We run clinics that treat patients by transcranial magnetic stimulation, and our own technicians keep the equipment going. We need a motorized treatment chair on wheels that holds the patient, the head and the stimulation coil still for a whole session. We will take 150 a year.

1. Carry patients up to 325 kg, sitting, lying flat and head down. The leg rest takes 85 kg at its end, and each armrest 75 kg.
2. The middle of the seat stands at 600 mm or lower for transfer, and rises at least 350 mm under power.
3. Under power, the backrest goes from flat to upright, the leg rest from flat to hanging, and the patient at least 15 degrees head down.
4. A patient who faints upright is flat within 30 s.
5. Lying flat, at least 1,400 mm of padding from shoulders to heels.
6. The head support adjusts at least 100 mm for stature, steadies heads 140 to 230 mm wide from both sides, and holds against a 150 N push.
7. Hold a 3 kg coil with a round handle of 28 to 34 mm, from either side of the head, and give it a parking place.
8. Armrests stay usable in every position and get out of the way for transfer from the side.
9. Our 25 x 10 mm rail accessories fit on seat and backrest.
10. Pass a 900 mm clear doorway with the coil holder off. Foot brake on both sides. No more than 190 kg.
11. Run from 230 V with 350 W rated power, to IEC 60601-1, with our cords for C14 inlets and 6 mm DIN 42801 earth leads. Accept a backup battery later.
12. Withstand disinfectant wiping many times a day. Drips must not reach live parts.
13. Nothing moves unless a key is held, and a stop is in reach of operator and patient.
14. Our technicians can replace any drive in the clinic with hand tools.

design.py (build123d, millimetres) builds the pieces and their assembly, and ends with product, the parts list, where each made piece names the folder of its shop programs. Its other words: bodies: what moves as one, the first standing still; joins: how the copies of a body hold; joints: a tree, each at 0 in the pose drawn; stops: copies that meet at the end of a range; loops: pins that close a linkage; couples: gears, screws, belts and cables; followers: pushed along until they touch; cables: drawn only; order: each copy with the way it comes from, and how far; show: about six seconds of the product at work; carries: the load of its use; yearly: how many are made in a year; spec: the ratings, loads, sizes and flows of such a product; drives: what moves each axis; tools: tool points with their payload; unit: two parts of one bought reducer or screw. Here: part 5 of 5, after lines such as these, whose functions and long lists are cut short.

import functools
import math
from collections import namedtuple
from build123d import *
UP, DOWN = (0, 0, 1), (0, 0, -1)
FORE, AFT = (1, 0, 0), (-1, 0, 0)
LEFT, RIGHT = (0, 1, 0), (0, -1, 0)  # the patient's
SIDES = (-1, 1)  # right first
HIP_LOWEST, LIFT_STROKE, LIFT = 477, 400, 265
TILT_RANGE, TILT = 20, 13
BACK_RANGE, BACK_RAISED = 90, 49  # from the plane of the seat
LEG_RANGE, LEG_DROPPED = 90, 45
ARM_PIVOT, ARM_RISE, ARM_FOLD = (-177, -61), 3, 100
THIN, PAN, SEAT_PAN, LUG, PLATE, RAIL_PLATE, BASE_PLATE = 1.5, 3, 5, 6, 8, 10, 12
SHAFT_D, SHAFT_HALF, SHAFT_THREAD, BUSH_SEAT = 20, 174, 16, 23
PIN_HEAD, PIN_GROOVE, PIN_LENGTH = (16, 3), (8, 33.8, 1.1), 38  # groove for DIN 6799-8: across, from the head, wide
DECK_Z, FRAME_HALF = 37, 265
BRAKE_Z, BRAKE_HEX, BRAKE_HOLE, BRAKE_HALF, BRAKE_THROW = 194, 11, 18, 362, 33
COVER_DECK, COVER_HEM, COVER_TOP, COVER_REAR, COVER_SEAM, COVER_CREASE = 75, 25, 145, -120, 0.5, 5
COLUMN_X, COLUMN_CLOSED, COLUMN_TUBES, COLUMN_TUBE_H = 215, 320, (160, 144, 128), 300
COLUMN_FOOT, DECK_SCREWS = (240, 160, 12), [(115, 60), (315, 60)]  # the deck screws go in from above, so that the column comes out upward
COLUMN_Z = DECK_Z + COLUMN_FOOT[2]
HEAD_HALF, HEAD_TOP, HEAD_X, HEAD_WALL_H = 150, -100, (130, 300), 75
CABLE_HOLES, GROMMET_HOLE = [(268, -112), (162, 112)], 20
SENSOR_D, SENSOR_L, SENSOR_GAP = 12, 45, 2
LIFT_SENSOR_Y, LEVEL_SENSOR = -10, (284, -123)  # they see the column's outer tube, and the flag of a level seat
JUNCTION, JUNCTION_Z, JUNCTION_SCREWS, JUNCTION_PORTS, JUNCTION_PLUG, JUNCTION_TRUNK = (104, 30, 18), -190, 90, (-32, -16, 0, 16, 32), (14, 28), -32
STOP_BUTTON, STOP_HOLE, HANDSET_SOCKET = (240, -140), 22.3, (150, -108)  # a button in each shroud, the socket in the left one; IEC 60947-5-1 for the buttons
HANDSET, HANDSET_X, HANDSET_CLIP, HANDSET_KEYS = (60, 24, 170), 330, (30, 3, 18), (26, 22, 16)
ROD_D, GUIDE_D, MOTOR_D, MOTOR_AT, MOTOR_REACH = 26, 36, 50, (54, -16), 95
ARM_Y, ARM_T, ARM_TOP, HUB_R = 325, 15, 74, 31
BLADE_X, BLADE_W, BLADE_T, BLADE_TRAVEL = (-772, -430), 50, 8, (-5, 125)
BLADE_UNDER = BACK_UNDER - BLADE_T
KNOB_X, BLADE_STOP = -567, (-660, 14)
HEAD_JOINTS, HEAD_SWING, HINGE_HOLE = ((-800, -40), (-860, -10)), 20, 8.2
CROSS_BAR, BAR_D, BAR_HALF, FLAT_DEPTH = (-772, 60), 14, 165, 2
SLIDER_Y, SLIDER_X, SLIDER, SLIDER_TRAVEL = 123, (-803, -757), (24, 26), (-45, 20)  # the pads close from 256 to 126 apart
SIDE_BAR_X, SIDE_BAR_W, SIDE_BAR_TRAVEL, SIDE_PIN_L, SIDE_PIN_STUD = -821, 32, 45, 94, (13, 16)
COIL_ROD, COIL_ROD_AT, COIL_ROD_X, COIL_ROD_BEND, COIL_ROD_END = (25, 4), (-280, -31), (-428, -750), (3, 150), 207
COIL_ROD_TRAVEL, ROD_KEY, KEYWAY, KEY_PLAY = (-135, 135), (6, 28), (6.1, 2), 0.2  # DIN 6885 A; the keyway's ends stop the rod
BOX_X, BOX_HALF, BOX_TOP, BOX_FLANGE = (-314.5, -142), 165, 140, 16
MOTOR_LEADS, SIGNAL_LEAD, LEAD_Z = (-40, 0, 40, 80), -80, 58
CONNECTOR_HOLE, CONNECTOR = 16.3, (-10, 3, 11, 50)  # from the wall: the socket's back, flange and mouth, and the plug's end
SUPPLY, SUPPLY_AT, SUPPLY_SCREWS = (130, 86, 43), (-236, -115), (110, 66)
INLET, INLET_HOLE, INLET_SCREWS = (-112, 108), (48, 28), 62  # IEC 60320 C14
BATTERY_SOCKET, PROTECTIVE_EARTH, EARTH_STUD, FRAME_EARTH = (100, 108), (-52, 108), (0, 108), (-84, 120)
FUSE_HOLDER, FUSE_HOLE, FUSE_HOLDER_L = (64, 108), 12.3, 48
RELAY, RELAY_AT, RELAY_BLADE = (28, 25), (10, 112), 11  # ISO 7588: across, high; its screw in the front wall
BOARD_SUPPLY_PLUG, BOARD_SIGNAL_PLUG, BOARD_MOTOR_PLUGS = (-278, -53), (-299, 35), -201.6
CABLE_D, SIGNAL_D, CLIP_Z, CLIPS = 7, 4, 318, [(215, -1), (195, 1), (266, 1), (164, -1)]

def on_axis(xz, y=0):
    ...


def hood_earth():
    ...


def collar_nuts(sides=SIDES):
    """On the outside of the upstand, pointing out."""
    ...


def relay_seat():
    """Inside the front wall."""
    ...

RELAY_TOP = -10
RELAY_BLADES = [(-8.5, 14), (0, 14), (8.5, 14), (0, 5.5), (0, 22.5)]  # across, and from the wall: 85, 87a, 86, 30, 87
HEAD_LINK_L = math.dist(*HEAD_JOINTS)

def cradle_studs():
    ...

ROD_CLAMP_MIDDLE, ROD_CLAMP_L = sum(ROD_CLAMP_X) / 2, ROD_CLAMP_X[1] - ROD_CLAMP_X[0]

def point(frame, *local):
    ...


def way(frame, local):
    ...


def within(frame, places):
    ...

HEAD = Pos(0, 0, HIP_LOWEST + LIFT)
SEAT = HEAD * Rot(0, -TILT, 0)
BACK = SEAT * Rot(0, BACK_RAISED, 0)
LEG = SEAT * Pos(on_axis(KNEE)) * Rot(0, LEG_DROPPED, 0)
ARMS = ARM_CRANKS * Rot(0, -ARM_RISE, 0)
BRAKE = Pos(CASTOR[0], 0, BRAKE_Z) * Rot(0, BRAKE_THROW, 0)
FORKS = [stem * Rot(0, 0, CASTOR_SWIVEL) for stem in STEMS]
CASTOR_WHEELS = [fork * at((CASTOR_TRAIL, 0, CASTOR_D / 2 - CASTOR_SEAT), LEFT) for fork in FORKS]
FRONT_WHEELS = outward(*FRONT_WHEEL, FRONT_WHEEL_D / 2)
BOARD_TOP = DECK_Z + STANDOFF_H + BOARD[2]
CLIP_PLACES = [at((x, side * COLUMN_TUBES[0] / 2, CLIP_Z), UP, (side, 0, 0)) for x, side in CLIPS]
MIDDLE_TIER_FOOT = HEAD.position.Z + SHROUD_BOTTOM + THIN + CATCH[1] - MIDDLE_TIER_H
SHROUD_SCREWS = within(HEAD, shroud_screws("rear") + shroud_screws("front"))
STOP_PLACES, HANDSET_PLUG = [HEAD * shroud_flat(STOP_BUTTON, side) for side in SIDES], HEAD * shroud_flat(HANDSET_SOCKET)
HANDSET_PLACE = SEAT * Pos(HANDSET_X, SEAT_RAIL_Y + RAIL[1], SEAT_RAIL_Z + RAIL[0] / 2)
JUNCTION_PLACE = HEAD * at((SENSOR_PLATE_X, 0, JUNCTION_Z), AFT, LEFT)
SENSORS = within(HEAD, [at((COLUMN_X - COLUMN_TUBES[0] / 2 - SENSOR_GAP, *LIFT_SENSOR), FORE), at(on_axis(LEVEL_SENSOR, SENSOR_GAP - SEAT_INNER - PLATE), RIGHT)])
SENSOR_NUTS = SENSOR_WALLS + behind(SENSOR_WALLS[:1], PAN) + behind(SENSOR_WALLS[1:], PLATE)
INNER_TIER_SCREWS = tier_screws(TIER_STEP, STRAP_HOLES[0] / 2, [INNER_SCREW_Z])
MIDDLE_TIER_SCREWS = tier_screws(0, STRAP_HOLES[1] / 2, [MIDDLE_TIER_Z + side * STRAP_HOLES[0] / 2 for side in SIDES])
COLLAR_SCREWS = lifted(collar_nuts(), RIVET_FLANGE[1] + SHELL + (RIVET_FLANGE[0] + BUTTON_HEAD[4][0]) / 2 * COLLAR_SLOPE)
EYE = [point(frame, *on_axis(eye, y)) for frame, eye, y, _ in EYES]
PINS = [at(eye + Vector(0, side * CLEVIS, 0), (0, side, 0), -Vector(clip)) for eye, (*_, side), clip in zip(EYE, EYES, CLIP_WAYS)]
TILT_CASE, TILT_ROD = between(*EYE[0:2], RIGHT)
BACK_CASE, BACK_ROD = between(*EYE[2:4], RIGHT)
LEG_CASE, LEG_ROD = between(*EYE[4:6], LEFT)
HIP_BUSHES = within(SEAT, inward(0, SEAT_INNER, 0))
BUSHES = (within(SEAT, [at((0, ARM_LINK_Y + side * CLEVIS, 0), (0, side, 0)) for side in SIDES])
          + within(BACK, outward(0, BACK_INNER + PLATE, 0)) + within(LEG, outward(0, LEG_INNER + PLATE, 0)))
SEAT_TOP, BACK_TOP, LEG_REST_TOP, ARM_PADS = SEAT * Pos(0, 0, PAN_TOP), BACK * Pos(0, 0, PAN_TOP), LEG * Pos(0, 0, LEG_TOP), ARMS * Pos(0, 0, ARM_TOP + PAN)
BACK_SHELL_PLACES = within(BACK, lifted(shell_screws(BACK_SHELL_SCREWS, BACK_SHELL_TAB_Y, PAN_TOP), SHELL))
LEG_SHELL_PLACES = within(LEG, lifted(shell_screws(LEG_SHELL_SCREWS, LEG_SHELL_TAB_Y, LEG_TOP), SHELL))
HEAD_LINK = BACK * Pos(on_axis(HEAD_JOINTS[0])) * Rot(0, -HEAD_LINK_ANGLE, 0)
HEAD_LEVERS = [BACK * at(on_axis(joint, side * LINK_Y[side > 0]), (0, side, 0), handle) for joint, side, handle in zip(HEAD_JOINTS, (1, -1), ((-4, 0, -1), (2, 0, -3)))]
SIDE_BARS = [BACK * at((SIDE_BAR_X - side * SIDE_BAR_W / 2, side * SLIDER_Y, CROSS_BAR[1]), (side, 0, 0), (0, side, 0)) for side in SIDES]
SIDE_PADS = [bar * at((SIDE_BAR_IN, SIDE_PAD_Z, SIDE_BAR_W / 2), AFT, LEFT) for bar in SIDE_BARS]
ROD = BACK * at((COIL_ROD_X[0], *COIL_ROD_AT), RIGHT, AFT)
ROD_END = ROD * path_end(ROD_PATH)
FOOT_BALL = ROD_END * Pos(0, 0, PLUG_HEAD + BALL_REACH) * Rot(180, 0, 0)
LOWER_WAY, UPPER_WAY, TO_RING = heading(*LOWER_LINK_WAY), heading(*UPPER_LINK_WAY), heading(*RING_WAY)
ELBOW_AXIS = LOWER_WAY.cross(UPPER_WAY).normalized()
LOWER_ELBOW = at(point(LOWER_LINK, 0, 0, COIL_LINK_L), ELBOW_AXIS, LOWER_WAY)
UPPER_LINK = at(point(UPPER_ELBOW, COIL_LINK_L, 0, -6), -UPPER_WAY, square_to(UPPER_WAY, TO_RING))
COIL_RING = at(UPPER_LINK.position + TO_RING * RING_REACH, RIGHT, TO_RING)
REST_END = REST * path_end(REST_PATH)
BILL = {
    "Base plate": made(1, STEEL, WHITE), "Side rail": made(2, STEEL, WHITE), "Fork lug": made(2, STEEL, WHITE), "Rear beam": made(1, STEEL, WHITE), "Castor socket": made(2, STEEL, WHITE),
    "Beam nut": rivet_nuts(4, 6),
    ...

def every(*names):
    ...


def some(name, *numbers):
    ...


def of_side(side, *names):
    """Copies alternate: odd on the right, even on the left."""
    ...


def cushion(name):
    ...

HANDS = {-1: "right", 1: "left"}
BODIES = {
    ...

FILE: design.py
    "seat": every("Seat pan", "Seat side", "Seat beam", "Seat rib", "Seat lug", "Leg actuator lug", "Link lug", "Apron", "Sensor flag", "Shield spacer", "Right shield", "Left shield", "Shield screw",
                  "Seat rail", "Seat rail spacer", "Seat rail screw", "Seat rail nut", *cushion("Seat"), "Hip shim",
                  "Seat insert", "Seat screw", "Rail clamp", "Rail clamp thumb screw", "Rest post", "Rest cup", "Rest cup screw", "Hip bush", "Hip guard", "Hip guard screw", "Collar", "Collar screw", "Handset")
    + some("Pivot bush", 1, 2) + some("Pivot shaft", 2) + some("Clevis pin", 2, 3, 5, 7) + some("Pin clip", 2, 3, 5, 7),
    "back": every("Back pan", "Back side", "Back tube", "Back yoke", "Back crank", "Back shell", "Back shell nut", "Back shell screw", "Back rail", "Back rail screw", *cushion("Lower back"), "Lower back insert",
                  *cushion("Upper back"), "Upper back insert", "Back screw", "Arm bush", "Blade guide", "Guide screw", "Blade knob", "Blade stop screw", "Rod clamp", "Rod clamp cap", "Rod key", "Rod clamp screw", "Tommy screw")
    + some("Pivot bush", 3, 4) + some("Pivot shim", 1, 2) + some("Clevis pin", 4) + some("Pin clip", 4),
    "leg rest": every("Leg pan", "Leg side", "Leg tube", "Leg crank", "Leg shell", "Leg shell nut", "Leg shell screw", *cushion("Leg"), "Leg insert", "Leg screw")
    + some("Pivot bush", 5, 6) + some("Pivot shim", 3, 4) + some("Clevis pin", 6) + some("Pin clip", 6),
    **{f"{name.lower()} actuator{part}": every(f"{name} actuator{part}") for name in ("Tilt", "Back", "Leg") for part in ("", " rod")},
    "arm shaft": every("Arm shaft", "Arm crank hub", "Arm crank tube", "Arm crank", "Crank pin", "Arm shim", "Arm spacer", "Arm sleeve", "Sleeve pin", "Dog", "Hub cap") + some("Clevis pin", 8) + some("Pin clip", 8),
    "arm link": every("Arm link"),
    "blade": every("Blade", "Knuckle", "Knuckle screw") + some("Stop pin", 1) + some("Friction washer", 1) + some("Tongue rosette", 1),
    "head links": every("Head link", "Link rosette", "Head clamp lever"),
    "headrest": every("Head post", "Cross bar", "Cross bar screw", "Cradle", "Cradle screw", "Cradle stud", "Neck pad") + some("Stop pin", 2) + some("Friction washer", 2) + some("Tongue rosette", 2),
    "coil rod": every("Coil rod", "Rod plug", "Rod plug screw", "Rod cap", "Foot ball"),
    "lower link": every("Lower arm tube", "Lower elbow", "Elbow knob") + some("Ball socket", 1),
    "upper link": every("Upper arm tube", "Upper elbow") + some("Ball socket", 2),
    "coil ring": every("Tip ball", "Coil ring", "Ring clamp lever")}
for side, hand in HANDS.items():
    BODIES |= {f"{hand} castor": of_side(side, "Castor fork"), f"{hand} castor wheel": of_side(side, "Castor wheel", "Castor tyre"), f"{hand} front wheel": of_side(side, "Front wheel", "Front tyre"),
               f"{hand} armrest": of_side(side, "Arm", "Grease screw", "Arm plate", "Arm insert", "Arm screw") + every(*cushion(f"{hand.title()} arm")),
               f"{hand} slider": of_side(side, "Slider", "Slider thumb screw", "Side pin", "Side pin lock"),
               f"{hand} side bar": of_side(side, "Side bar", "Side bar screw", "Side bar thumb screw", *cushion("Side pad"), "Side pad insert", "Side pad screw")}


def joined(how, names, to):
    """Each copy to one piece, or to its like-numbered or like-sided copy."""
    return [[copy, to[k % len(to)], how] for k, copy in enumerate(names)]


# Set screws, hip screws, hub caps and the jointed arm's two studs go in with threadlocker.
# Each catch is solvent-bonded, and each glide stuck, to one half of the middle tier, so that the halves come off with their screws.
JOINS = [
    *joined("weld", every("Side rail", "Fork lug"), every("Base plate")), *joined("weld", every("Side rail"), every("Rear beam")), *joined("weld", every("Castor socket"), every("Side rail")),
    *joined("crimp", every("Beam nut"), every("Rear beam")), *joined("weld", every("Cheek"), every("Hood")),
    *joined("press", every("Floor nut", "Standoff", "Inlet nut", "Lid nut"), every("Tray")),
    *joined("glue", every("Antenna window"), every("Tray")), *joined("glue", every("Cable clip"), every("Column base")),
    *joined("crimp", every("Tier foot nut"), every("Right base cover", "Left base cover")), *joined("glue", every("Glide", "Catch"), every("Middle tier")),
    *[join for half in every("Head side") for join in joined("weld", every("Head plate", "Head wall", "Head tube"), [half])], *joined("weld", every("Head wall"), every("Head plate")),
    *joined("weld", every("Foot lug"), every("Head tube")), *joined("weld", every("Sensor plate"), some("Head wall", 1)),
    *joined("glue", every("Hanger socket"), every("Right shroud", "Left shroud")), *joined("weld", every("Hanger"), every("Head side")),
    *joined("press", every("Panel nut")[:6], every("Rear panel")), *joined("press", every("Panel nut")[6:], every("Front panel")),
    *joined("press", every("Hip bush", "Pivot bush"), every("Seat side", "Link lug", "Back side", "Leg side")), *joined("press", every("Arm bush"), every("Back side")),
    *joined("crimp", every("Back shell nut"), every("Back pan")), *joined("crimp", every("Leg shell nut"), every("Leg pan")),
    *joined("snap", every("Pin clip"), every("Clevis pin")),
    *joined("weld", every("Seat side", "Seat beam", "Seat rib", "Seat lug", "Leg actuator lug", "Link lug"), every("Seat pan")), *joined("weld", every("Seat side", "Seat lug", "Link lug"), every("Seat beam")),
    *joined("weld", every("Leg actuator lug") + some("Link lug", 2), every("Seat rib")), *joined("weld", every("Seat pan", "Seat side"), every("Apron")), *joined("weld", every("Sensor flag"), some("Seat side", 1)),
    *joined("weld", every("Back side", "Back tube", "Back yoke", "Back crank"), every("Back pan")), *joined("weld", every("Back crank"), some("Back tube", 1)),
    *[join for member in every("Back tube", "Back yoke") for join in joined("weld", every("Back side"), [member])],
    *joined("weld", every("Leg side", "Leg tube", "Leg crank"), every("Leg pan")), *joined("weld", every("Leg side", "Leg crank"), every("Leg tube")),
    *[join for name in ("Seat", "Lower back", "Upper back", "Leg", "Right arm", "Left arm", "Side pad") for join in joined("glue", every(*cushion(name)[1:]), every(f"{name} board"))],
    *joined("weld", every("Arm crank"), some("Arm crank hub", 1)), *joined("weld", every("Arm crank hub"), every("Arm crank tube")), *joined("weld", every("Arm plate"), every("Arm")),
    *joined("press", every("Crank pin"), every("Arm crank hub")), *joined("press", every("Sleeve pin", "Dog"), every("Arm sleeve")),
    *joined("press", every("Stop pin"), every("Knuckle", "Head post")), *joined("press", every("Side pin", "Side pin lock"), every("Slider")),
    *joined("press", every("Tongue rosette"), every("Knuckle", "Head post")), *joined("press", every("Link rosette"), some("Head link", 2)),
    *joined("press", every("Rod key"), every("Rod clamp cap")),
    *joined("press", every("Cradle stud"), every("Cradle")), *joined("glue", every("Neck pad"), every("Cradle")),
    *joined("weld", every("Rod plug", "Rest cup"), every("Coil rod", "Rest post")), *joined("press", every("Rod cap"), every("Coil rod")), *joined("clamp", every("Rail clamp", "Handset"), some("Seat rail", 2))]


def joint(name, kind, on, moves, place, axis, span=None, **more):
    return {"name": name, "type": kind, "on": on, "moves": moves, "at": list(place), "axis": list(axis)} | ({"range": span} if span else {}) | more


def actuator_joints(name, on, case, rod):
    body = f"{name} actuator"
    return [joint(f"{body} eye", "hinge", on, body, case.position, LEFT), joint(f"{body} stroke", "slide", body, f"{body} rod", rod.position, way(rod, FORE))]


UP_THE_BACK = way(BACK, AFT)
BALL_RANGE = {"tilt": [-30, 30], "lean": [-30, 30], "turn": [-180, 180]}  # the slot that lets a stud swing on into line with its link is left out
BLADE_OUT = {"headrest slide": 100}
JOINTS = [
    joint("lift", "slide", "base", "head", (COLUMN_X, 0, COLUMN_Z + COLUMN_TUBE_H), UP, [-LIFT, LIFT_STROKE - LIFT]),
    joint("column stage", "slide", "base", "column stage", (COLUMN_X, 0, COLUMN_Z + COLUMN_TUBE_H), UP, [-LIFT / 2, (LIFT_STROKE - LIFT) / 2]),
    joint("middle tier", "slide", "base", "middle tier", (COLUMN_X, 0, MIDDLE_TIER_FOOT), UP, [COVER_DECK - MIDDLE_TIER_FOOT, LIFT_STROKE - LIFT + 5]),  # it only hangs on its catches, and lifts off them
    joint("tilt", "hinge", "head", "seat", HEAD.position, RIGHT, [-TILT, TILT_RANGE - TILT]),
    joint("back", "hinge", "seat", "back", HEAD.position, LEFT, [-BACK_RAISED, BACK_RANGE - BACK_RAISED]),
    joint("leg", "hinge", "seat", "leg rest", LEG.position, LEFT, [-LEG_DROPPED, LEG_RANGE - LEG_DROPPED]),
    *actuator_joints("tilt", "head", TILT_CASE, TILT_ROD), *actuator_joints("back", "seat", BACK_CASE, BACK_ROD), *actuator_joints("leg", "seat", LEG_CASE, LEG_ROD),
    joint("arm shaft", "hinge", "back", "arm shaft", ARMS.position, LEFT), joint("arm link", "hinge", "seat", "arm link", EYE[6], LEFT),
    joint("brake", "hinge", "base", "brake", BRAKE.position, LEFT, [-2 * BRAKE_THROW, 0], holds_by=["Castor cam-1", "Castor stem-1"]),
    joint("headrest slide", "slide", "back", "blade", point(BACK, KNOB_X, 0, BLADE_UNDER), UP_THE_BACK, list(BLADE_TRAVEL), holds_by=["Blade knob-1", "Blade-1"]),
    joint("headrest lower hinge", "hinge", "blade", "head links", HEAD_LINK.position, LEFT, [-HEAD_SWING, HEAD_SWING], after=BLADE_OUT, holds_by=["Link rosette-1", "Tongue rosette-1"]),
    joint("headrest upper hinge", "hinge", "head links", "headrest", point(HEAD_LINK, HEAD_LINK_L, 0, 0), LEFT, [-HEAD_SWING, HEAD_SWING], after=BLADE_OUT, holds_by=["Link rosette-2", "Tongue rosette-2"]),
    joint("coil rod", "slide", "back", "coil rod", point(BACK, ROD_CLAMP_MIDDLE, *COIL_ROD_AT), -UP_THE_BACK, list(COIL_ROD_TRAVEL), holds_by=["Tommy screw-1", "Coil rod-1"]),
    joint("foot ball", "ball", "coil rod", "lower link", FOOT_BALL.position, way(FOOT_BALL, DOWN), BALL_RANGE, holds_by=["Ball socket-1", "Foot ball-1"]),
    joint("elbow", "hinge", "lower link", "upper link", LOWER_ELBOW.position, ELBOW_AXIS, [-120, 100], holds_by=["Lower elbow-1", "Upper elbow-1"]),
    joint("tip ball", "ball", "upper link", "coil ring", UPPER_LINK.position, TO_RING, BALL_RANGE, holds_by=["Ball socket-2", "Tip ball-1"])]
STOPS = [{"joint": "brake", "at": end, "between": of_side(side, "Castor cam", "Castor stem")} for end in (-2 * BRAKE_THROW, 0) for side in SIDES]
STOPS += [{"joint": "headrest slide", "at": end, "between": ["Blade-1", "Blade stop screw-1"]} for end in BLADE_TRAVEL]
STOPS += [{"joint": "coil rod", "at": end, "between": ["Coil rod-1", "Rod key-1"]} for end in COIL_ROD_TRAVEL]
STOPS += [{"joint": f"headrest {which} hinge", "at": side * HEAD_SWING, "between": ["Head link-1", pin]} for which, pin in zip(("lower", "upper"), every("Stop pin")) for side in SIDES]
for k, (side, hand) in enumerate(HANDS.items()):
    slider, bar = of_side(side, "Slider thumb screw") + ["Cross bar-1"], of_side(side, "Side bar thumb screw", "Side pin")
    JOINTS += [joint(f"{hand} swivel", "hinge", "base", f"{hand} castor", FORKS[k].position, UP),
               joint(f"{hand} castor wheel", "hinge", f"{hand} castor", f"{hand} castor wheel", CASTOR_WHEELS[k].position, way(CASTOR_WHEELS[k], UP)),
               joint(f"{hand} front wheel", "hinge", "base", f"{hand} front wheel", FRONT_WHEELS[k].position, LEFT),
               joint(f"{hand} armrest", "hinge", "arm shaft", f"{hand} armrest", point(ARMS, 0, side * (ARM_Y + ARM_T / 2), 0), RIGHT, [0, ARM_FOLD], holds_by="hand"),
               joint(f"{hand} slider", "slide", "headrest", f"{hand} slider", point(BACK, *on_axis(CROSS_BAR, side * SLIDER_Y)), (0, side, 0), list(SLIDER_TRAVEL), holds_by=slider),
               joint(f"{hand} side bar", "slide", f"{hand} slider", f"{hand} side bar", point(SIDE_BARS[k], 0, 0, SIDE_BAR_W / 2), UP_THE_BACK, [0, SIDE_BAR_TRAVEL], holds_by=bar)]
    STOPS += [{"joint": f"{hand} armrest", "at": end, "between": [f"Arm-{k + 1}", f"Dog-{k + 1}"]} for end in (0, ARM_FOLD)]
    STOPS += [{"joint": f"{hand} slider", "at": end, "between": slider} for end in SLIDER_TRAVEL] + [{"joint": f"{hand} side bar", "at": end, "between": bar} for end in (0, SIDE_BAR_TRAVEL)]


# ---- Order of assembly
def put(copies, source=UP, travel=60, frame=Pos()):
    return [{"put": copies, "from": list(way(frame, source)), "travel": travel}]


def sideways(name, travel=60, outside=1):
    return [step for side in SIDES for step in put(of_side(side, name), (0, outside * side, 0), travel)]


def each_along(name, places, travel=30, source=UP):
    return [step for copy, place in zip(every(name), places) for step in put([copy], source, travel, place)]


def group(name, first, *steps):
    return [{"group": name, "steps": [{"put": first}, *sum(steps, [])]}]


def upholster(name, frame, insert_copies, number=1):
    board, foam, cover = (some(piece, number) for piece in cushion(name))
    return group(f"{name} cushion {number}", board, put(insert_copies, DOWN, 20, frame), put(foam, UP, 40, frame), [{"put": cover, "along": foam[0]}]) + put([f"@{name} cushion {number}"], UP, 40, frame)


def pin_eye(number, travel=PIN_LENGTH + 1):
    return put(some("Clevis pin", number), UP, travel, PINS[number - 1]) + put(some("Pin clip", number), AFT, 16, PINS[number - 1])


def swing_in_leg_actuator():
    """Its rod goes through the slot in the seat beam first."""
    turn = {"at": list(point(LEG_CASE, 240, 0, 0)), "axis": list(RIGHT), "angle": 25}
    return [step | {"turn": turn} for step in put(every("Leg actuator", "Leg actuator rod"), AFT, 140, LEG_CASE * Rot(0, -25, 0))]


def line_tongue(number):
    return put(some("Stop pin", number), RIGHT, 25) + put(some("Friction washer", number), RIGHT, 12) + put(some("Tongue rosette", number) + some("Link rosette", number), LEFT, 10)


def hinge_shaft(number):
    return put(some("Pivot shaft", number), RIGHT, 2 * SHAFT_HALF + 10)


CHASSIS = [
    {"put": every("Base plate")}, *sideways("Side rail"), *put(every("Fork lug"), FORE, 130), *put(every("Rear beam"), UP, 80), *sideways("Castor socket"),
    *put(every("Beam nut"), UP, 20),
    *[step for side, hand in HANDS.items() for step in group(f"{hand} front wheel", of_side(side, "Front wheel", "Front tyre"), put(of_side(side, "Wheel sleeve"), LEFT, 40)) + put([f"@{hand} front wheel"], FORE, 80)],
    *sideways("Axle screw"),
    *[step for side in SIDES for step in put(of_side(side, "Castor stem", "Castor cam", "Castor fork", "Castor wheel", "Castor tyre"), DOWN, 70)],
    *group("control box", every("Tray"), put(every("Floor nut"), UP, 110), put(every("Standoff"), DOWN, 12), put(every("Lid nut"), DOWN, 10), put(every("Inlet nut"), FORE, 10), put(every("Antenna window"), AFT, 10),
           put(every("Gland", "Lead socket"), FORE, 15), put(every("Gland nut") + every("Socket nut")[:5], AFT, 12), put(every("Control board"), UP, 110), put(every("Board screw"), UP, 110),
           put(every("Battery socket"), AFT, 15), put(some("Socket nut", 6), FORE, 12), put(every("Battery socket cap"), AFT, 12), put(every("Battery fuse holder"), AFT, 55), put(every("Fuse holder nut"), FORE, 55),
           put(every("Changeover relay"), UP, 65), put(every("Relay screw"), FORE, 15), put(every("Relay nut"), AFT, 10),
           put(every("Power supply"), UP, 110), put(every("Supply screw"), DOWN, 10), put(every("Mains inlet", "Earth stud", "Protective earth screw"), AFT, 50),
           *[put(some(name, *numbers), FORE, 20) for numbers in ((1, 2), (3,)) for name in ("Earth washer", "Earth nut")], put(every("Inlet screw"), AFT, 12), put(every("Lid"), UP, 70), put(every("Lid screw"), UP, 12)),
    *put(["@control box"], AFT, 240), *put(every("Tray floor screw"), DOWN, 20), *put(every("Frame earth washer"), UP, 10), *put(every("Frame earth screw"), UP, 15),
    *group("column", every("Column base", "Column stage", "Column ram"), put(every("Column foot"), DOWN, 20), put(every("Column foot screw"), DOWN, 30)), *put(["@column"]), *put(every("Deck screw"), UP, 40), *each_along("Cable clip", CLIP_PLACES, source=LEFT), *put(every("Lead plug"), FORE, 15), *put(every("Cover spacer"), UP, 15),
    *put(every("Right base cover", "Left base cover"), UP, 620), *put(every("Cover screw"), UP, 20), *each_along("Tier foot nut", collar_nuts(), 12),
    *sideways("Castor screw", 25), *put(every("Brake bar"), RIGHT, 2 * BRAKE_HALF), *[step for side in SIDES for step in put(of_side(side, "Pedal", "Red pedal tip", "Green pedal tip"), (0, side, 0), 50)], *put(every("Pedal screw"), DOWN, 10, BRAKE),
    *group("hood", every("Hood"), sideways("Cheek"), put(every("Hood earth screw"), UP, 12, hood_earth()), put(every("Hood earth nut"), DOWN, 12, hood_earth())), *put(["@hood"], UP, 220), *put(every("Hood screw"), UP, 20),
    *put(every("Rear post"), UP, 20), *put(every("Rear rail"), UP, 20), *put(every("Rear rail screw"), UP, 55),
    *group("column head", every("Head plate"), put(some("Head wall", 1), AFT), put(some("Head wall", 2), FORE), sideways("Head side"), put(every("Head tube"), FORE), put(every("Foot lug")),
           sideways("Hanger", 15), put(every("Sensor plate"), AFT, 20), put(every("Junction box"), AFT, 20), put(every("Junction screw"), AFT, 30),
           put(every("Lift sensor"), AFT, 20), put(every("Level sensor"), RIGHT, 50), each_along("Sensor nut", SENSOR_NUTS, 40), put(every("Tilt actuator", "Tilt actuator rod"), FORE, 80), pin_eye(1)),
    *put(["@column head"], UP, 300), *put(every("Column head screw"), UP, 30)]

SEAT_STEPS = [
    *group("seat", every("Seat pan"), put(every("Seat side", "Leg actuator lug", "Link lug"), DOWN, 60, SEAT), put(every("Seat beam", "Seat rib"), DOWN, 130, SEAT), put(every("Seat lug"), DOWN, 120, SEAT),
           put(every("Apron"), DOWN, 130, SEAT), put(every("Sensor flag"), RIGHT, 10),
           each_along("Hip bush", HIP_BUSHES, 12), each_along("Pivot bush", BUSHES[:2], 12), upholster("Seat", SEAT, every("Seat insert")), put(every("Seat screw"), DOWN, 20, SEAT),
           put(every("Back actuator", "Back actuator rod"), Vector(-1, 0, -4).normalized(), 150, SEAT), pin_eye(3), swing_in_leg_actuator(), pin_eye(5),
           put(every("Arm link"), DOWN, 60, SEAT), pin_eye(7)),
    *put(["@seat"], UP, 200), *put(every("Hip shim"), AFT, 50), *sideways("Hip sleeve", 40), *pin_eye(2, 200), *put(every("Grommet"), UP, 14),
    *[{"put": of_side(side, "Shield spacer"), "path": [[0, side * 12, 0], [0, 0, -40], [0, side * 130, 0]]} for side in SIDES],
    *put(every("Right shield"), RIGHT, 20), *put(every("Left shield"), LEFT, 20), *sideways("Shield screw", 12),
    *group("leg rest", every("Leg pan"), put(every("Leg tube"), DOWN, 40, LEG), put(every("Leg side", "Leg crank"), DOWN, 60, LEG), put(some("Pivot bush", 5), RIGHT, 12), put(some("Pivot bush", 6), LEFT, 12),
           each_along("Leg shell nut", LEG_SHELL_PLACES, 12),
           upholster("Leg", LEG, every("Leg insert")), put(every("Leg screw"), DOWN, 20, LEG)),
    *put(["@leg rest"], FORE, 120, SEAT), *put(every("Collar") + some("Pivot shim", 3, 4), DOWN, 40, SEAT), *hinge_shaft(2), *put(every("Collar screw"), DOWN, 12, SEAT), *pin_eye(6),
    *put(every("Leg shell"), DOWN, 110, LEG), *each_along("Leg shell screw", LEG_SHELL_PLACES, 15)]
BACK_STEPS = [
    *group("back", every("Back pan"), put(every("Back tube"), DOWN, 40, BACK), put(every("Back side", "Back crank"), DOWN, 60, BACK), put(every("Back yoke"), DOWN, 50, BACK), each_along("Back shell nut", BACK_SHELL_PLACES, 12),
           put(some("Pivot bush", 3) + some("Arm bush", 1), RIGHT, 12), put(some("Pivot bush", 4) + some("Arm bush", 2), LEFT, 12),
           put(every("Blade guide"), AFT, 160, BACK), put(every("Guide screw"), UP, 15, BACK),
           upholster("Lower back", BACK, every("Lower back insert")), upholster("Upper back", BACK, every("Upper back insert")), put(every("Back screw"), DOWN, 20, BACK),
           group("arm crank", some("Arm crank hub", 1), sideways("Arm crank", 20), put(every("Arm crank tube"), LEFT, 20), put(some("Arm crank hub", 2), LEFT, 20)), put(["@arm crank"], DOWN, 80, BACK), put(every("Arm shaft"), RIGHT, 500), put(every("Crank pin"), AFT, 55, ARMS),
           sideways("Arm shim", 210), sideways("Arm spacer", 210), sideways("Arm sleeve", 100), put(every("Sleeve pin"), AFT, 60, ARMS), sideways("Dog", 30)),
    *put(["@back"], AFT, 150, BACK), *put(some("Pivot shim", 1, 2), DOWN, 45), *hinge_shaft(1), *sideways("Sleeve shim", 10), *sideways("Hip washer", 10), *sideways("Hip screw", 20), *pin_eye(4), *pin_eye(8),
    *put(every("Hip guard"), DOWN, 140, SEAT), *put(every("Hip guard screw"), AFT, 15, SEAT),
    *group("headrest", every("Knuckle"), put(every("Blade"), UP, 20, BACK), put(every("Knuckle screw"), UP, 20, BACK), line_tongue(1), put(some("Head link", 1), RIGHT, 15),
           group("head post", every("Head post"), line_tongue(2), put(every("Cross bar"), RIGHT, 190), put(every("Cross bar screw"), DOWN, 15, BACK),
                 group("cradle", every("Cradle"), each_along("Cradle stud", within(BACK, cradle_studs()), 8)), put(["@cradle"], UP, 20, BACK), put(every("Cradle screw"), UP, 15, BACK), put(every("Neck pad"), UP, 110, BACK)),
           put(["@head post"], LEFT, 30), put(some("Head link", 2), LEFT, 15), each_along("Head clamp lever", HEAD_LEVERS, 55),
           sideways("Slider"), put(every("Slider thumb screw"), DOWN, 15, BACK), put(every("Side pin"), AFT, 20, BACK), sideways("Side pin lock", 30),
           *[group(f"{hand} side bar", of_side(side, "Side bar"), upholster("Side pad", SIDE_PADS[side > 0], of_side(side, "Side pad insert"), 1 + (side > 0)), put(of_side(side, "Side pad screw", "Side bar screw"), (0, side, 0), 20))
             + put([f"@{hand} side bar"], AFT, 100, BACK) for side, hand in HANDS.items()], put(every("Side bar thumb screw"), DOWN, 15, BACK)),
    *put(["@headrest"], AFT, 290, BACK), *put(every("Blade stop screw"), DOWN, 25, BACK),
    *put(every("Back shell"), DOWN, 170, BACK), *each_along("Back shell screw", BACK_SHELL_PLACES, 15), *put(every("Blade knob"), DOWN, 70, BACK)]
COVER_STEPS = [
    *group("right inner tier", some("Inner tier", 1), put(some("Strap", 1, 2), LEFT, 80), each_along("Inner tier screw", INNER_TIER_SCREWS, 10)[::2]),
    {"put": ["@right inner tier"], "path": [[0, 0, 45], [0, -400, 0]]}, {"put": some("Inner tier", 2), "path": [[0, 0, 45], [0, 400, 0]]},
    *each_along("Inner tier screw", INNER_TIER_SCREWS, 10)[1::2],
    *[{"put": [copy], "path": [list(way(place, (0, 0, 15))), [0, 3 * place.position.Y, 150]]} for copy, place in zip(every("Tier foot screw"), COLLAR_SCREWS)],
    *group("right middle tier", some("Middle tier", 1), put(some("Strap", 3, 4) + of_side(-1, "Glide", "Catch"), LEFT, 100), each_along("Middle tier screw", MIDDLE_TIER_SCREWS, 10)[::2]),
    *group("left middle tier", some("Middle tier", 2), put(of_side(1, "Glide", "Catch"), RIGHT, 100)),
    *put(["@right middle tier"], RIGHT, 300), *put(["@left middle tier"], LEFT, 230), *each_along("Middle tier screw", MIDDLE_TIER_SCREWS, 10)[1::2],
    *group("rear panel", every("Rear panel"), put(every("Panel nut")[:6], FORE, 10)), *put(["@rear panel"], AFT, 60),
    *group("front panel", every("Front panel"), put(every("Panel nut")[6:], AFT, 10)), *put(["@front panel"], FORE, 60),
    *group("right shroud", every("Right shroud"), put(of_side(-1, "Hanger socket"), LEFT, 80), put(of_side(-1, "Stop button"), RIGHT, 50), put(of_side(-1, "Stop button nut"), LEFT, 80)), *put(["@right shroud"], RIGHT, 90),
    *group("left shroud", every("Left shroud"), put(of_side(1, "Hanger socket"), RIGHT, 80), put(of_side(1, "Stop button") + every("Handset socket"), LEFT, 50), put(of_side(1, "Stop button nut") + every("Handset socket nut"), RIGHT, 80)),
    *put(["@left shroud"], LEFT, 90),
    *each_along("Shroud screw", SHROUD_SCREWS, 12)]
FITTING_STEPS = [
    *sideways("Seat rail spacer", 20), *sideways("Seat rail", 20), *sideways("Seat rail screw", 45), *sideways("Seat rail nut", 12, -1),
    *sideways("Back rail", 20), *sideways("Back rail screw", 30),
    *[step for side, hand in HANDS.items() for step in group(f"{hand} armrest", of_side(side, "Arm"), put(of_side(side, "Arm plate"), UP, 20, ARMS), upholster(f"{hand.title()} arm", ARMS, of_side(side, "Arm insert")),
                                                              put(of_side(side, "Arm screw"), DOWN, 20, ARMS), put(of_side(side, "Grease screw"), AFT, 10, ARMS)) + put([f"@{hand} armrest"], (0, side, 0), 40)], *sideways("Hub cap", 20),
    *group("coil arm", every("Coil rod"), put(every("Rod plug"), UP, 30, ROD_END), put(every("Rod plug screw"), FORE, 8, ROD_END), put(every("Rod cap"), AFT, 20, ROD),
           put(every("Foot ball", "Ball socket", "Lower arm tube", "Lower elbow", "Elbow knob", "Upper elbow", "Upper arm tube", "Tip ball"), UP, 15, ROD_END),
           put(every("Coil ring"), FORE, 15, COIL_RING), put(every("Ring clamp lever"), FORE, 25, COIL_RING),
           group("rod clamp cap", every("Rod clamp cap"), put(every("Rod key"), DOWN, 20, BACK)), put(["@rod clamp cap"], UP, 20, BACK),
           put(every("Rod clamp"), DOWN, 20, BACK), put(every("Rod clamp screw"), DOWN, 45, BACK), put(every("Tommy screw"), DOWN, 15, BACK)),
    *put(["@coil arm"], AFT, 110, BACK),
    *put(every("Rail clamp"), FORE, 60, SEAT), *group("coil rest", every("Rest post"), put(every("Rest cup"), UP, 20, REST_END), put(every("Rest cup screw"), LEFT, 15, REST_END)),
    *put(["@coil rest"], UP, 90, SEAT), *put(every("Rail clamp thumb screw"), LEFT, 15), *put(every("Handset"), UP, 25, SEAT), *put(every("Handset plug"), LEFT, 15)]

# ---- Electrics
# Mains: 100 to 240 V, 4 A, from the fused and switched inlet to the power supply.
# Earth: from the inlet to the protective earth screw in the tray, from there to the supply, the equipotential stud and the base frame, and from the frame to the hood. The wires' ring lugs aren't drawn
# 24 V, 14.6 A: from the supply through the changeover relay's make contact to J1 of the control board, behind a 15 A fuse. 5 V, 1 A and 3.3 V, 0.5 A are made on the board.
# Battery, 21 to 29 V: from the socket for the accessory pack, which has its own charger, through a 16 A fuse to the relay's break contact.
# The supply holds the relay in, so the pack takes over when the mains fail, and the two are never joined.
# Motor rail: 24 V through two relays in series, whose coils run through both stop buttons and the handset's stop on J2.
# The rail is charged through a resistor before they close, and the controller reads both contacts back at each start.
# Leg, lift, tilt and back: each motor has a 7 A fuse, two reversing relays and a speed transistor (7 A at most), two Hall inputs, and a six-core lead from J3 to J6 by a coded socket.
# The controller slows the motors when together they would draw over 12 A; its program is left out
# Interlock: the coils of the relays for lift down and head down are fed only by the lift sensor (110 up or more) or the level sensor (tilt under 3),
# so no count or program can bring the back shell onto the rear rail; the joints' ranges don't hold that limit
# Signal lead: from J2 to the junction box on the head, and on to the two sensors (24 V, 10 mA each), the two stop buttons and the handset's socket; the handset's lead is drawn without its coils
# The four leads that rise to the head hang in a loop for the lift; two of them slide in the head plate's grommets as the seat tilts.
# Brakes are wrap springs, and the end switches lie in the motors' own circuits.
# The wireless foot control lies apart from the chair and is left out
def cable(d, finish, *stations):
    return {"d": d, "finish": finish, "through": [[body, list(place), list(Vector(toward).normalized())] for body, place, toward in stations]}


def on_head(*stations):
    return [("head", point(HEAD, *place), toward) for place, toward in stations]


def from_plug(y):
    return "base", (BOX_X[1] + CONNECTOR[3], y, LEAD_Z), FORE


def from_junction(port):
    return "head", point(JUNCTION_PLACE, JUNCTION_PORTS[port], 0, JUNCTION[2] + JUNCTION_PLUG[1]), AFT


def up_the_column(y, clip, run, top):
    """Over the deck, up to its clip, and in a hanging loop that follows the lift to the point under the head."""
    x, side = clip
    inner, outer, loop_z = side * (COLUMN_TUBES[0] / 2 + 11), side * (COLUMN_TUBES[0] / 2 + 55), 165 + math.dist(top, (x, side * COLUMN_TUBES[0] / 2)) / 4
    across = Vector(top[0] - x, top[1] - inner, 0)
    return [from_plug(y), ("base", (-40, y, LEAD_Z), FORE), ("base", (100, run, LEAD_Z), FORE), ("base", (x - 40, run, LEAD_Z), FORE), ("base", (x, outer, LEAD_Z + 45), UP),
            ("base", (x, outer, CLIP_Z + 8), UP), ("base", (x, (inner + outer) / 2, CLIP_Z + 30), (0, -side, 0)), ("base", (x, inner, CLIP_Z + 8), DOWN), ("base", (x, inner, CLIP_Z - 8), DOWN),
            ("column stage", Vector(x, inner, loop_z) + across / 2, across), ("head", point(HEAD, *top, -330), UP)]


def into_plug(body, case):
    return body, point(case, MOTOR_AT[0] + 39, 38 - MOTOR_REACH, MOTOR_AT[1]), way(case, AFT)


def through_grommet(hole):
    return [("head", point(HEAD, *hole, HEAD_TOP + z), UP) for z in (-PLATE - 8, 4)]


def to_blade(number):
    x, z = RELAY_BLADES[(85, "87a", 86, 30, 87).index(number)]
    return "base", point(relay_seat(), x, RELAY_TOP - RELAY[1] - RELAY_BLADE, z), LEFT


def from_supply(y):
    return "base", (SUPPLY_OUT, y, SUPPLY_TERMINALS), UP


def from_board(pole):
    return "base", (BOARD_SUPPLY_PLUG[0] + 5 * pole, BOARD_SUPPLY_PLUG[1], BOARD_TOP + 14), UP


def to_supply(y):
    return *from_supply(y)[:2], DOWN


def from_battery(pole):
    return "base", (BOX_X[0] - CONNECTOR[0], BATTERY_SOCKET[0] - 2 * pole, BATTERY_SOCKET[1]), FORE


INLET_BACK, SUPPLY_TERMINALS = BOX_X[0] + 30, DECK_Z + THIN + SUPPLY[2] - 16
SUPPLY_IN, SUPPLY_OUT = (SUPPLY_AT[0] + end * (SUPPLY[0] / 2 - 7) for end in SIDES)
EARTH_LUG, SOCKET_BACK = (BOX_X[0] + 16, *PROTECTIVE_EARTH), BOX_X[1] + CONNECTOR[0]
CABLES = [
    *[cable(CABLE_D, "grey rubber", ("base", (BOARD_MOTOR_PLUGS + 7, y, BOARD_TOP + 5), FORE), ("base", (SOCKET_BACK, y, LEAD_Z), FORE)) for y in MOTOR_LEADS],
    cable(CABLE_D, "grey rubber", *up_the_column(MOTOR_LEADS[0], CLIPS[0], -115, CABLE_HOLES[0]), *through_grommet(CABLE_HOLES[0]), into_plug("leg actuator", LEG_CASE)),
    cable(CABLE_D, "grey rubber", from_plug(MOTOR_LEADS[1]), ("base", (COLUMN_X - COLUMN_TUBES[0] / 2 - 22, 0, LEAD_Z + COLUMN_FOOT[2]), FORE)),
    cable(CABLE_D, "grey rubber", *up_the_column(MOTOR_LEADS[2], CLIPS[1], 135, (240, 122)), *on_head(((292, 82, -186), (4, -3, 0))), into_plug("tilt actuator", TILT_CASE)),
    cable(CABLE_D, "grey rubber", *up_the_column(MOTOR_LEADS[3], CLIPS[2], 150, CABLE_HOLES[1]), *through_grommet(CABLE_HOLES[1]), into_plug("back actuator", BACK_CASE)),
    cable(SIGNAL_D, "grey rubber", ("base", (*BOARD_SIGNAL_PLUG, BOARD_TOP + 10), UP), ("base", (-240, -30, 104), (1, -1, 0)), ("base", (SOCKET_BACK - 15, SIGNAL_LEAD, LEAD_Z + 18), DOWN),
          ("base", (SOCKET_BACK, SIGNAL_LEAD, LEAD_Z), FORE)),
    cable(CABLE_D, "grey rubber", *up_the_column(SIGNAL_LEAD, CLIPS[3], -140, (100, -112)), ("head", point(JUNCTION_PLACE, JUNCTION_TRUNK, JUNCTION[1] / 2 + 14, JUNCTION[2] / 2), UP)),
    cable(SIGNAL_D, "black rubber", from_junction(0), *on_head(((50, -70, -190), RIGHT), ((110, -144, -195), FORE), ((240, -144, -195), FORE), ((LEVEL_SENSOR[0], -98, -146), UP)),
          ("head", point(SENSORS[1], 0, 0, -SENSOR_L), RIGHT)),
    cable(SIGNAL_D, "yellow plastic", from_junction(1), *on_head(((38, -50, -190), RIGHT), ((38, -150, -190), RIGHT), ((110, -184, -188), FORE), ((205, -184, -188), FORE), ((STOP_BUTTON[0], -186, -160), UP)),
          ("head", point(STOP_PLACES[0], 0, 0, -44), RIGHT)),
    cable(SIGNAL_D, "black rubber", from_junction(2), *on_head(((56, LIFT_SENSOR_Y, -209), DOWN)), ("head", point(SENSORS[0], 0, 0, -SENSOR_L), FORE)),
    cable(SIGNAL_D, "yellow plastic", from_junction(3), *on_head(((44, 50, -190), LEFT), ((44, 150, -190), LEFT), ((110, 184, -188), FORE), ((205, 184, -188), FORE), ((STOP_BUTTON[0], 186, -160), UP)),
          ("head", point(STOP_PLACES[1], 0, 0, -44), LEFT)),
    cable(SIGNAL_D, "grey rubber", from_junction(4), *on_head(((54, 60, -190), LEFT), ((54, 148, -184), LEFT), ((110, 192, -148), FORE), ((HANDSET_SOCKET[0], 206, -126), UP)),
          ("head", point(HANDSET_PLUG, 0, 0, CONNECTOR[0]), LEFT)),
    cable(SIGNAL_D, "grey rubber", ("head", point(HANDSET_PLUG, 0, 0, CONNECTOR[3]), LEFT), *on_head(((165, 324, -160), DOWN), ((260, 324, -310), FORE)),
          ("seat", point(HANDSET_PLACE, 0, HANDSET[1] / 2, HANDSET_CLIP[1] - HANDSET[2] - 15), way(SEAT, UP))),
    *[cable(2.5, colour, ("base", (INLET_BACK, INLET[0] + y, INLET[1]), FORE), ("base", (INLET_BACK + 11, INLET[0] + y, 98), DOWN), ("base", (INLET_BACK + 3, INLET[0] + y, 88), AFT),
            ("base", (SUPPLY_IN, INLET[0] + y, SUPPLY_TERMINALS), DOWN)) for colour, y in (("brown plastic", -16), ("blue plastic", -6))],
    cable(2.5, "green plastic", ("base", (INLET_BACK, INLET[0] + 12, INLET[1]), FORE), ("base", (INLET_BACK + 18, -72, INLET[1]), LEFT), ("base", EARTH_LUG, AFT)),
    cable(2.5, "green plastic", ("base", EARTH_LUG, FORE), ("base", (SUPPLY_IN + 4, -68, 92), RIGHT), ("base", (SUPPLY_IN, -88, SUPPLY_TERMINALS), DOWN)),
    cable(2.5, "green plastic", ("base", EARTH_LUG, FORE), ("base", (BOX_X[0] + 36, -26, EARTH_STUD[1]), LEFT), ("base", (BOX_X[0] + 14, *EARTH_STUD), AFT)),
    cable(2.5, "green plastic", ("base", point(hood_earth(), 0, 0, -10), way(hood_earth(), DOWN)), ("base", (-130, 20, 112), (0, 2, -1)), ("base", (-130, 100, 64), DOWN), ("base", (-108, 102, 43), FORE),
          ("base", (FRAME_EARTH[0], FRAME_EARTH[1] - 4, DECK_Z + 3), (1, 2, 0))),
    cable(4, "green plastic", ("base", EARTH_LUG, FORE), ("base", (BOX_X[1] - 70, 20, 118), LEFT), ("base", (BOX_X[1] - 45, FRAME_EARTH[1] - 12, 88), (1, 1, -2)), ("base", (BOX_X[1] - 8, FRAME_EARTH[1], LEAD_Z), FORE),
          ("base", (BOX_X[1] + 27, FRAME_EARTH[1], LEAD_Z), FORE), ("base", (FRAME_EARTH[0] - 4, FRAME_EARTH[1], DECK_Z + 3), (2, 0, -1))),
    cable(3.5, "red plastic", from_supply(-86), to_blade(87)), cable(2, "red plastic", from_supply(-98), to_blade(86)), cable(2, "black plastic", from_supply(-110), to_blade(85)),
    cable(3.5, "red plastic", from_board(1), ("base", (-235, -72, 112), FORE), ("base", (-180, -78, 122), FORE), to_blade(30)),
    cable(3.5, "black plastic", from_board(-1), ("base", (-235, -86, 112), (2, -1, 0)), to_supply(-122)),
    cable(3.5, "red plastic", from_battery(1), ("base", (BOX_X[0] + 30, FUSE_HOLDER[0] + 4.7, FUSE_HOLDER[1]), RIGHT)),
    cable(3.5, "red plastic", ("base", (BOX_X[0] + FUSE_HOLDER_L, *FUSE_HOLDER), FORE), ("base", (-228, 20, 130), RIGHT), ("base", (-205, -45, 130), (1, -2, 0)), ("base", (-175, -66, 124), FORE), to_blade("87a")),
    cable(3.5, "black plastic", from_battery(-1), ("base", (-245, 60, 128), RIGHT), ("base", (-225, -90, 126), (1, -3, 0)), to_supply(-134))]

product = {
    "name": "Mobile motorized TMS treatment chair",
    "yearly": 150,
    "pieces": {name: piece if "bought" in piece else {"folder": name.lower().replace(" ", "_")} | piece for name, (_, piece) in BILL.items()},
    "bodies": BODIES,
    "joins": JOINS,
    "joints": JOINTS,
    "stops": STOPS,
    "loops": [{"between": bodies, "at": list(eye), "axis": list(LEFT)}
              for bodies, eye in zip((["tilt actuator rod", "seat"], ["back actuator rod", "back"], ["leg actuator rod", "leg rest"], ["arm link", "arm shaft"]), EYE[1::2])],
    "couples": [{"follows": "column stage", "drive": "lift", "ratio": 0.5, "between": ["Column stage-1", "Column ram-1"], "unit": True}],
    "followers": [{"joint": "middle tier", "between": ["Catch-1", "Rear panel-1"], "toward": -1}],
    # Torques are those with the sections flat, where the load is greatest; they fall to 560 with the back upright and to 170 with the leg rest hanging
    "drives": [{"joint": "lift", "by": ["Column base-1", "Column ram-1"], "rated": 6000, "peak": 6600, "speed": 12, "brake": True},
               {"joint": "tilt", "by": ["Tilt actuator-1", "Tilt actuator rod-1"], "rated": 2000, "peak": 2200, "speed": 1.3, "brake": True},
               {"joint": "back", "by": ["Back actuator-1", "Back actuator rod-1"], "rated": 1056, "peak": 1160, "speed": 3.0, "brake": True},
               {"joint": "leg", "by": ["Leg actuator-1", "Leg actuator rod-1"], "rated": 430, "peak": 480, "speed": 6.5, "brake": True}],
    "tools": [{"on": "Seat cover-1", "at": list(point(SEAT_TOP, 200, 0, 83)), "payload_kg": 325}, {"on": "Coil ring-1", "at": list(COIL_RING.position), "payload_kg": 3}],
    "carries": [{"on": ["Seat cover-1"], "newtons": 3190}, {"on": ["Leg cover-1"], "newtons": 835}, {"on": ["Lower back cover-1", "Upper back cover-1"], "newtons": 1435},
                {"on": ["Right arm cover-1"], "newtons": 735}, {"on": ["Neck pad-1"], "newtons": 150}],
    "cables": CABLES,
    "order": CHASSIS + SEAT_STEPS + BACK_STEPS + COVER_STEPS + FITTING_STEPS,
    "show": [{"move": {"tilt": -TILT, "back": 35, "leg": 30, "lift": -170}, "seconds": 1.8},
             {"move": {"tilt": 5, "back": -40, "leg": -40, "lift": 120}, "seconds": 2.2},
             {"move": {"tilt": 0, "back": 0, "leg": 0, "lift": 0}, "seconds": 1.3},
             {"move": {"elbow": 50, "coil rod": 100}, "seconds": 1.2}],
    "spec": {"grams": 166000, "volts": 230, "watts": 350}}
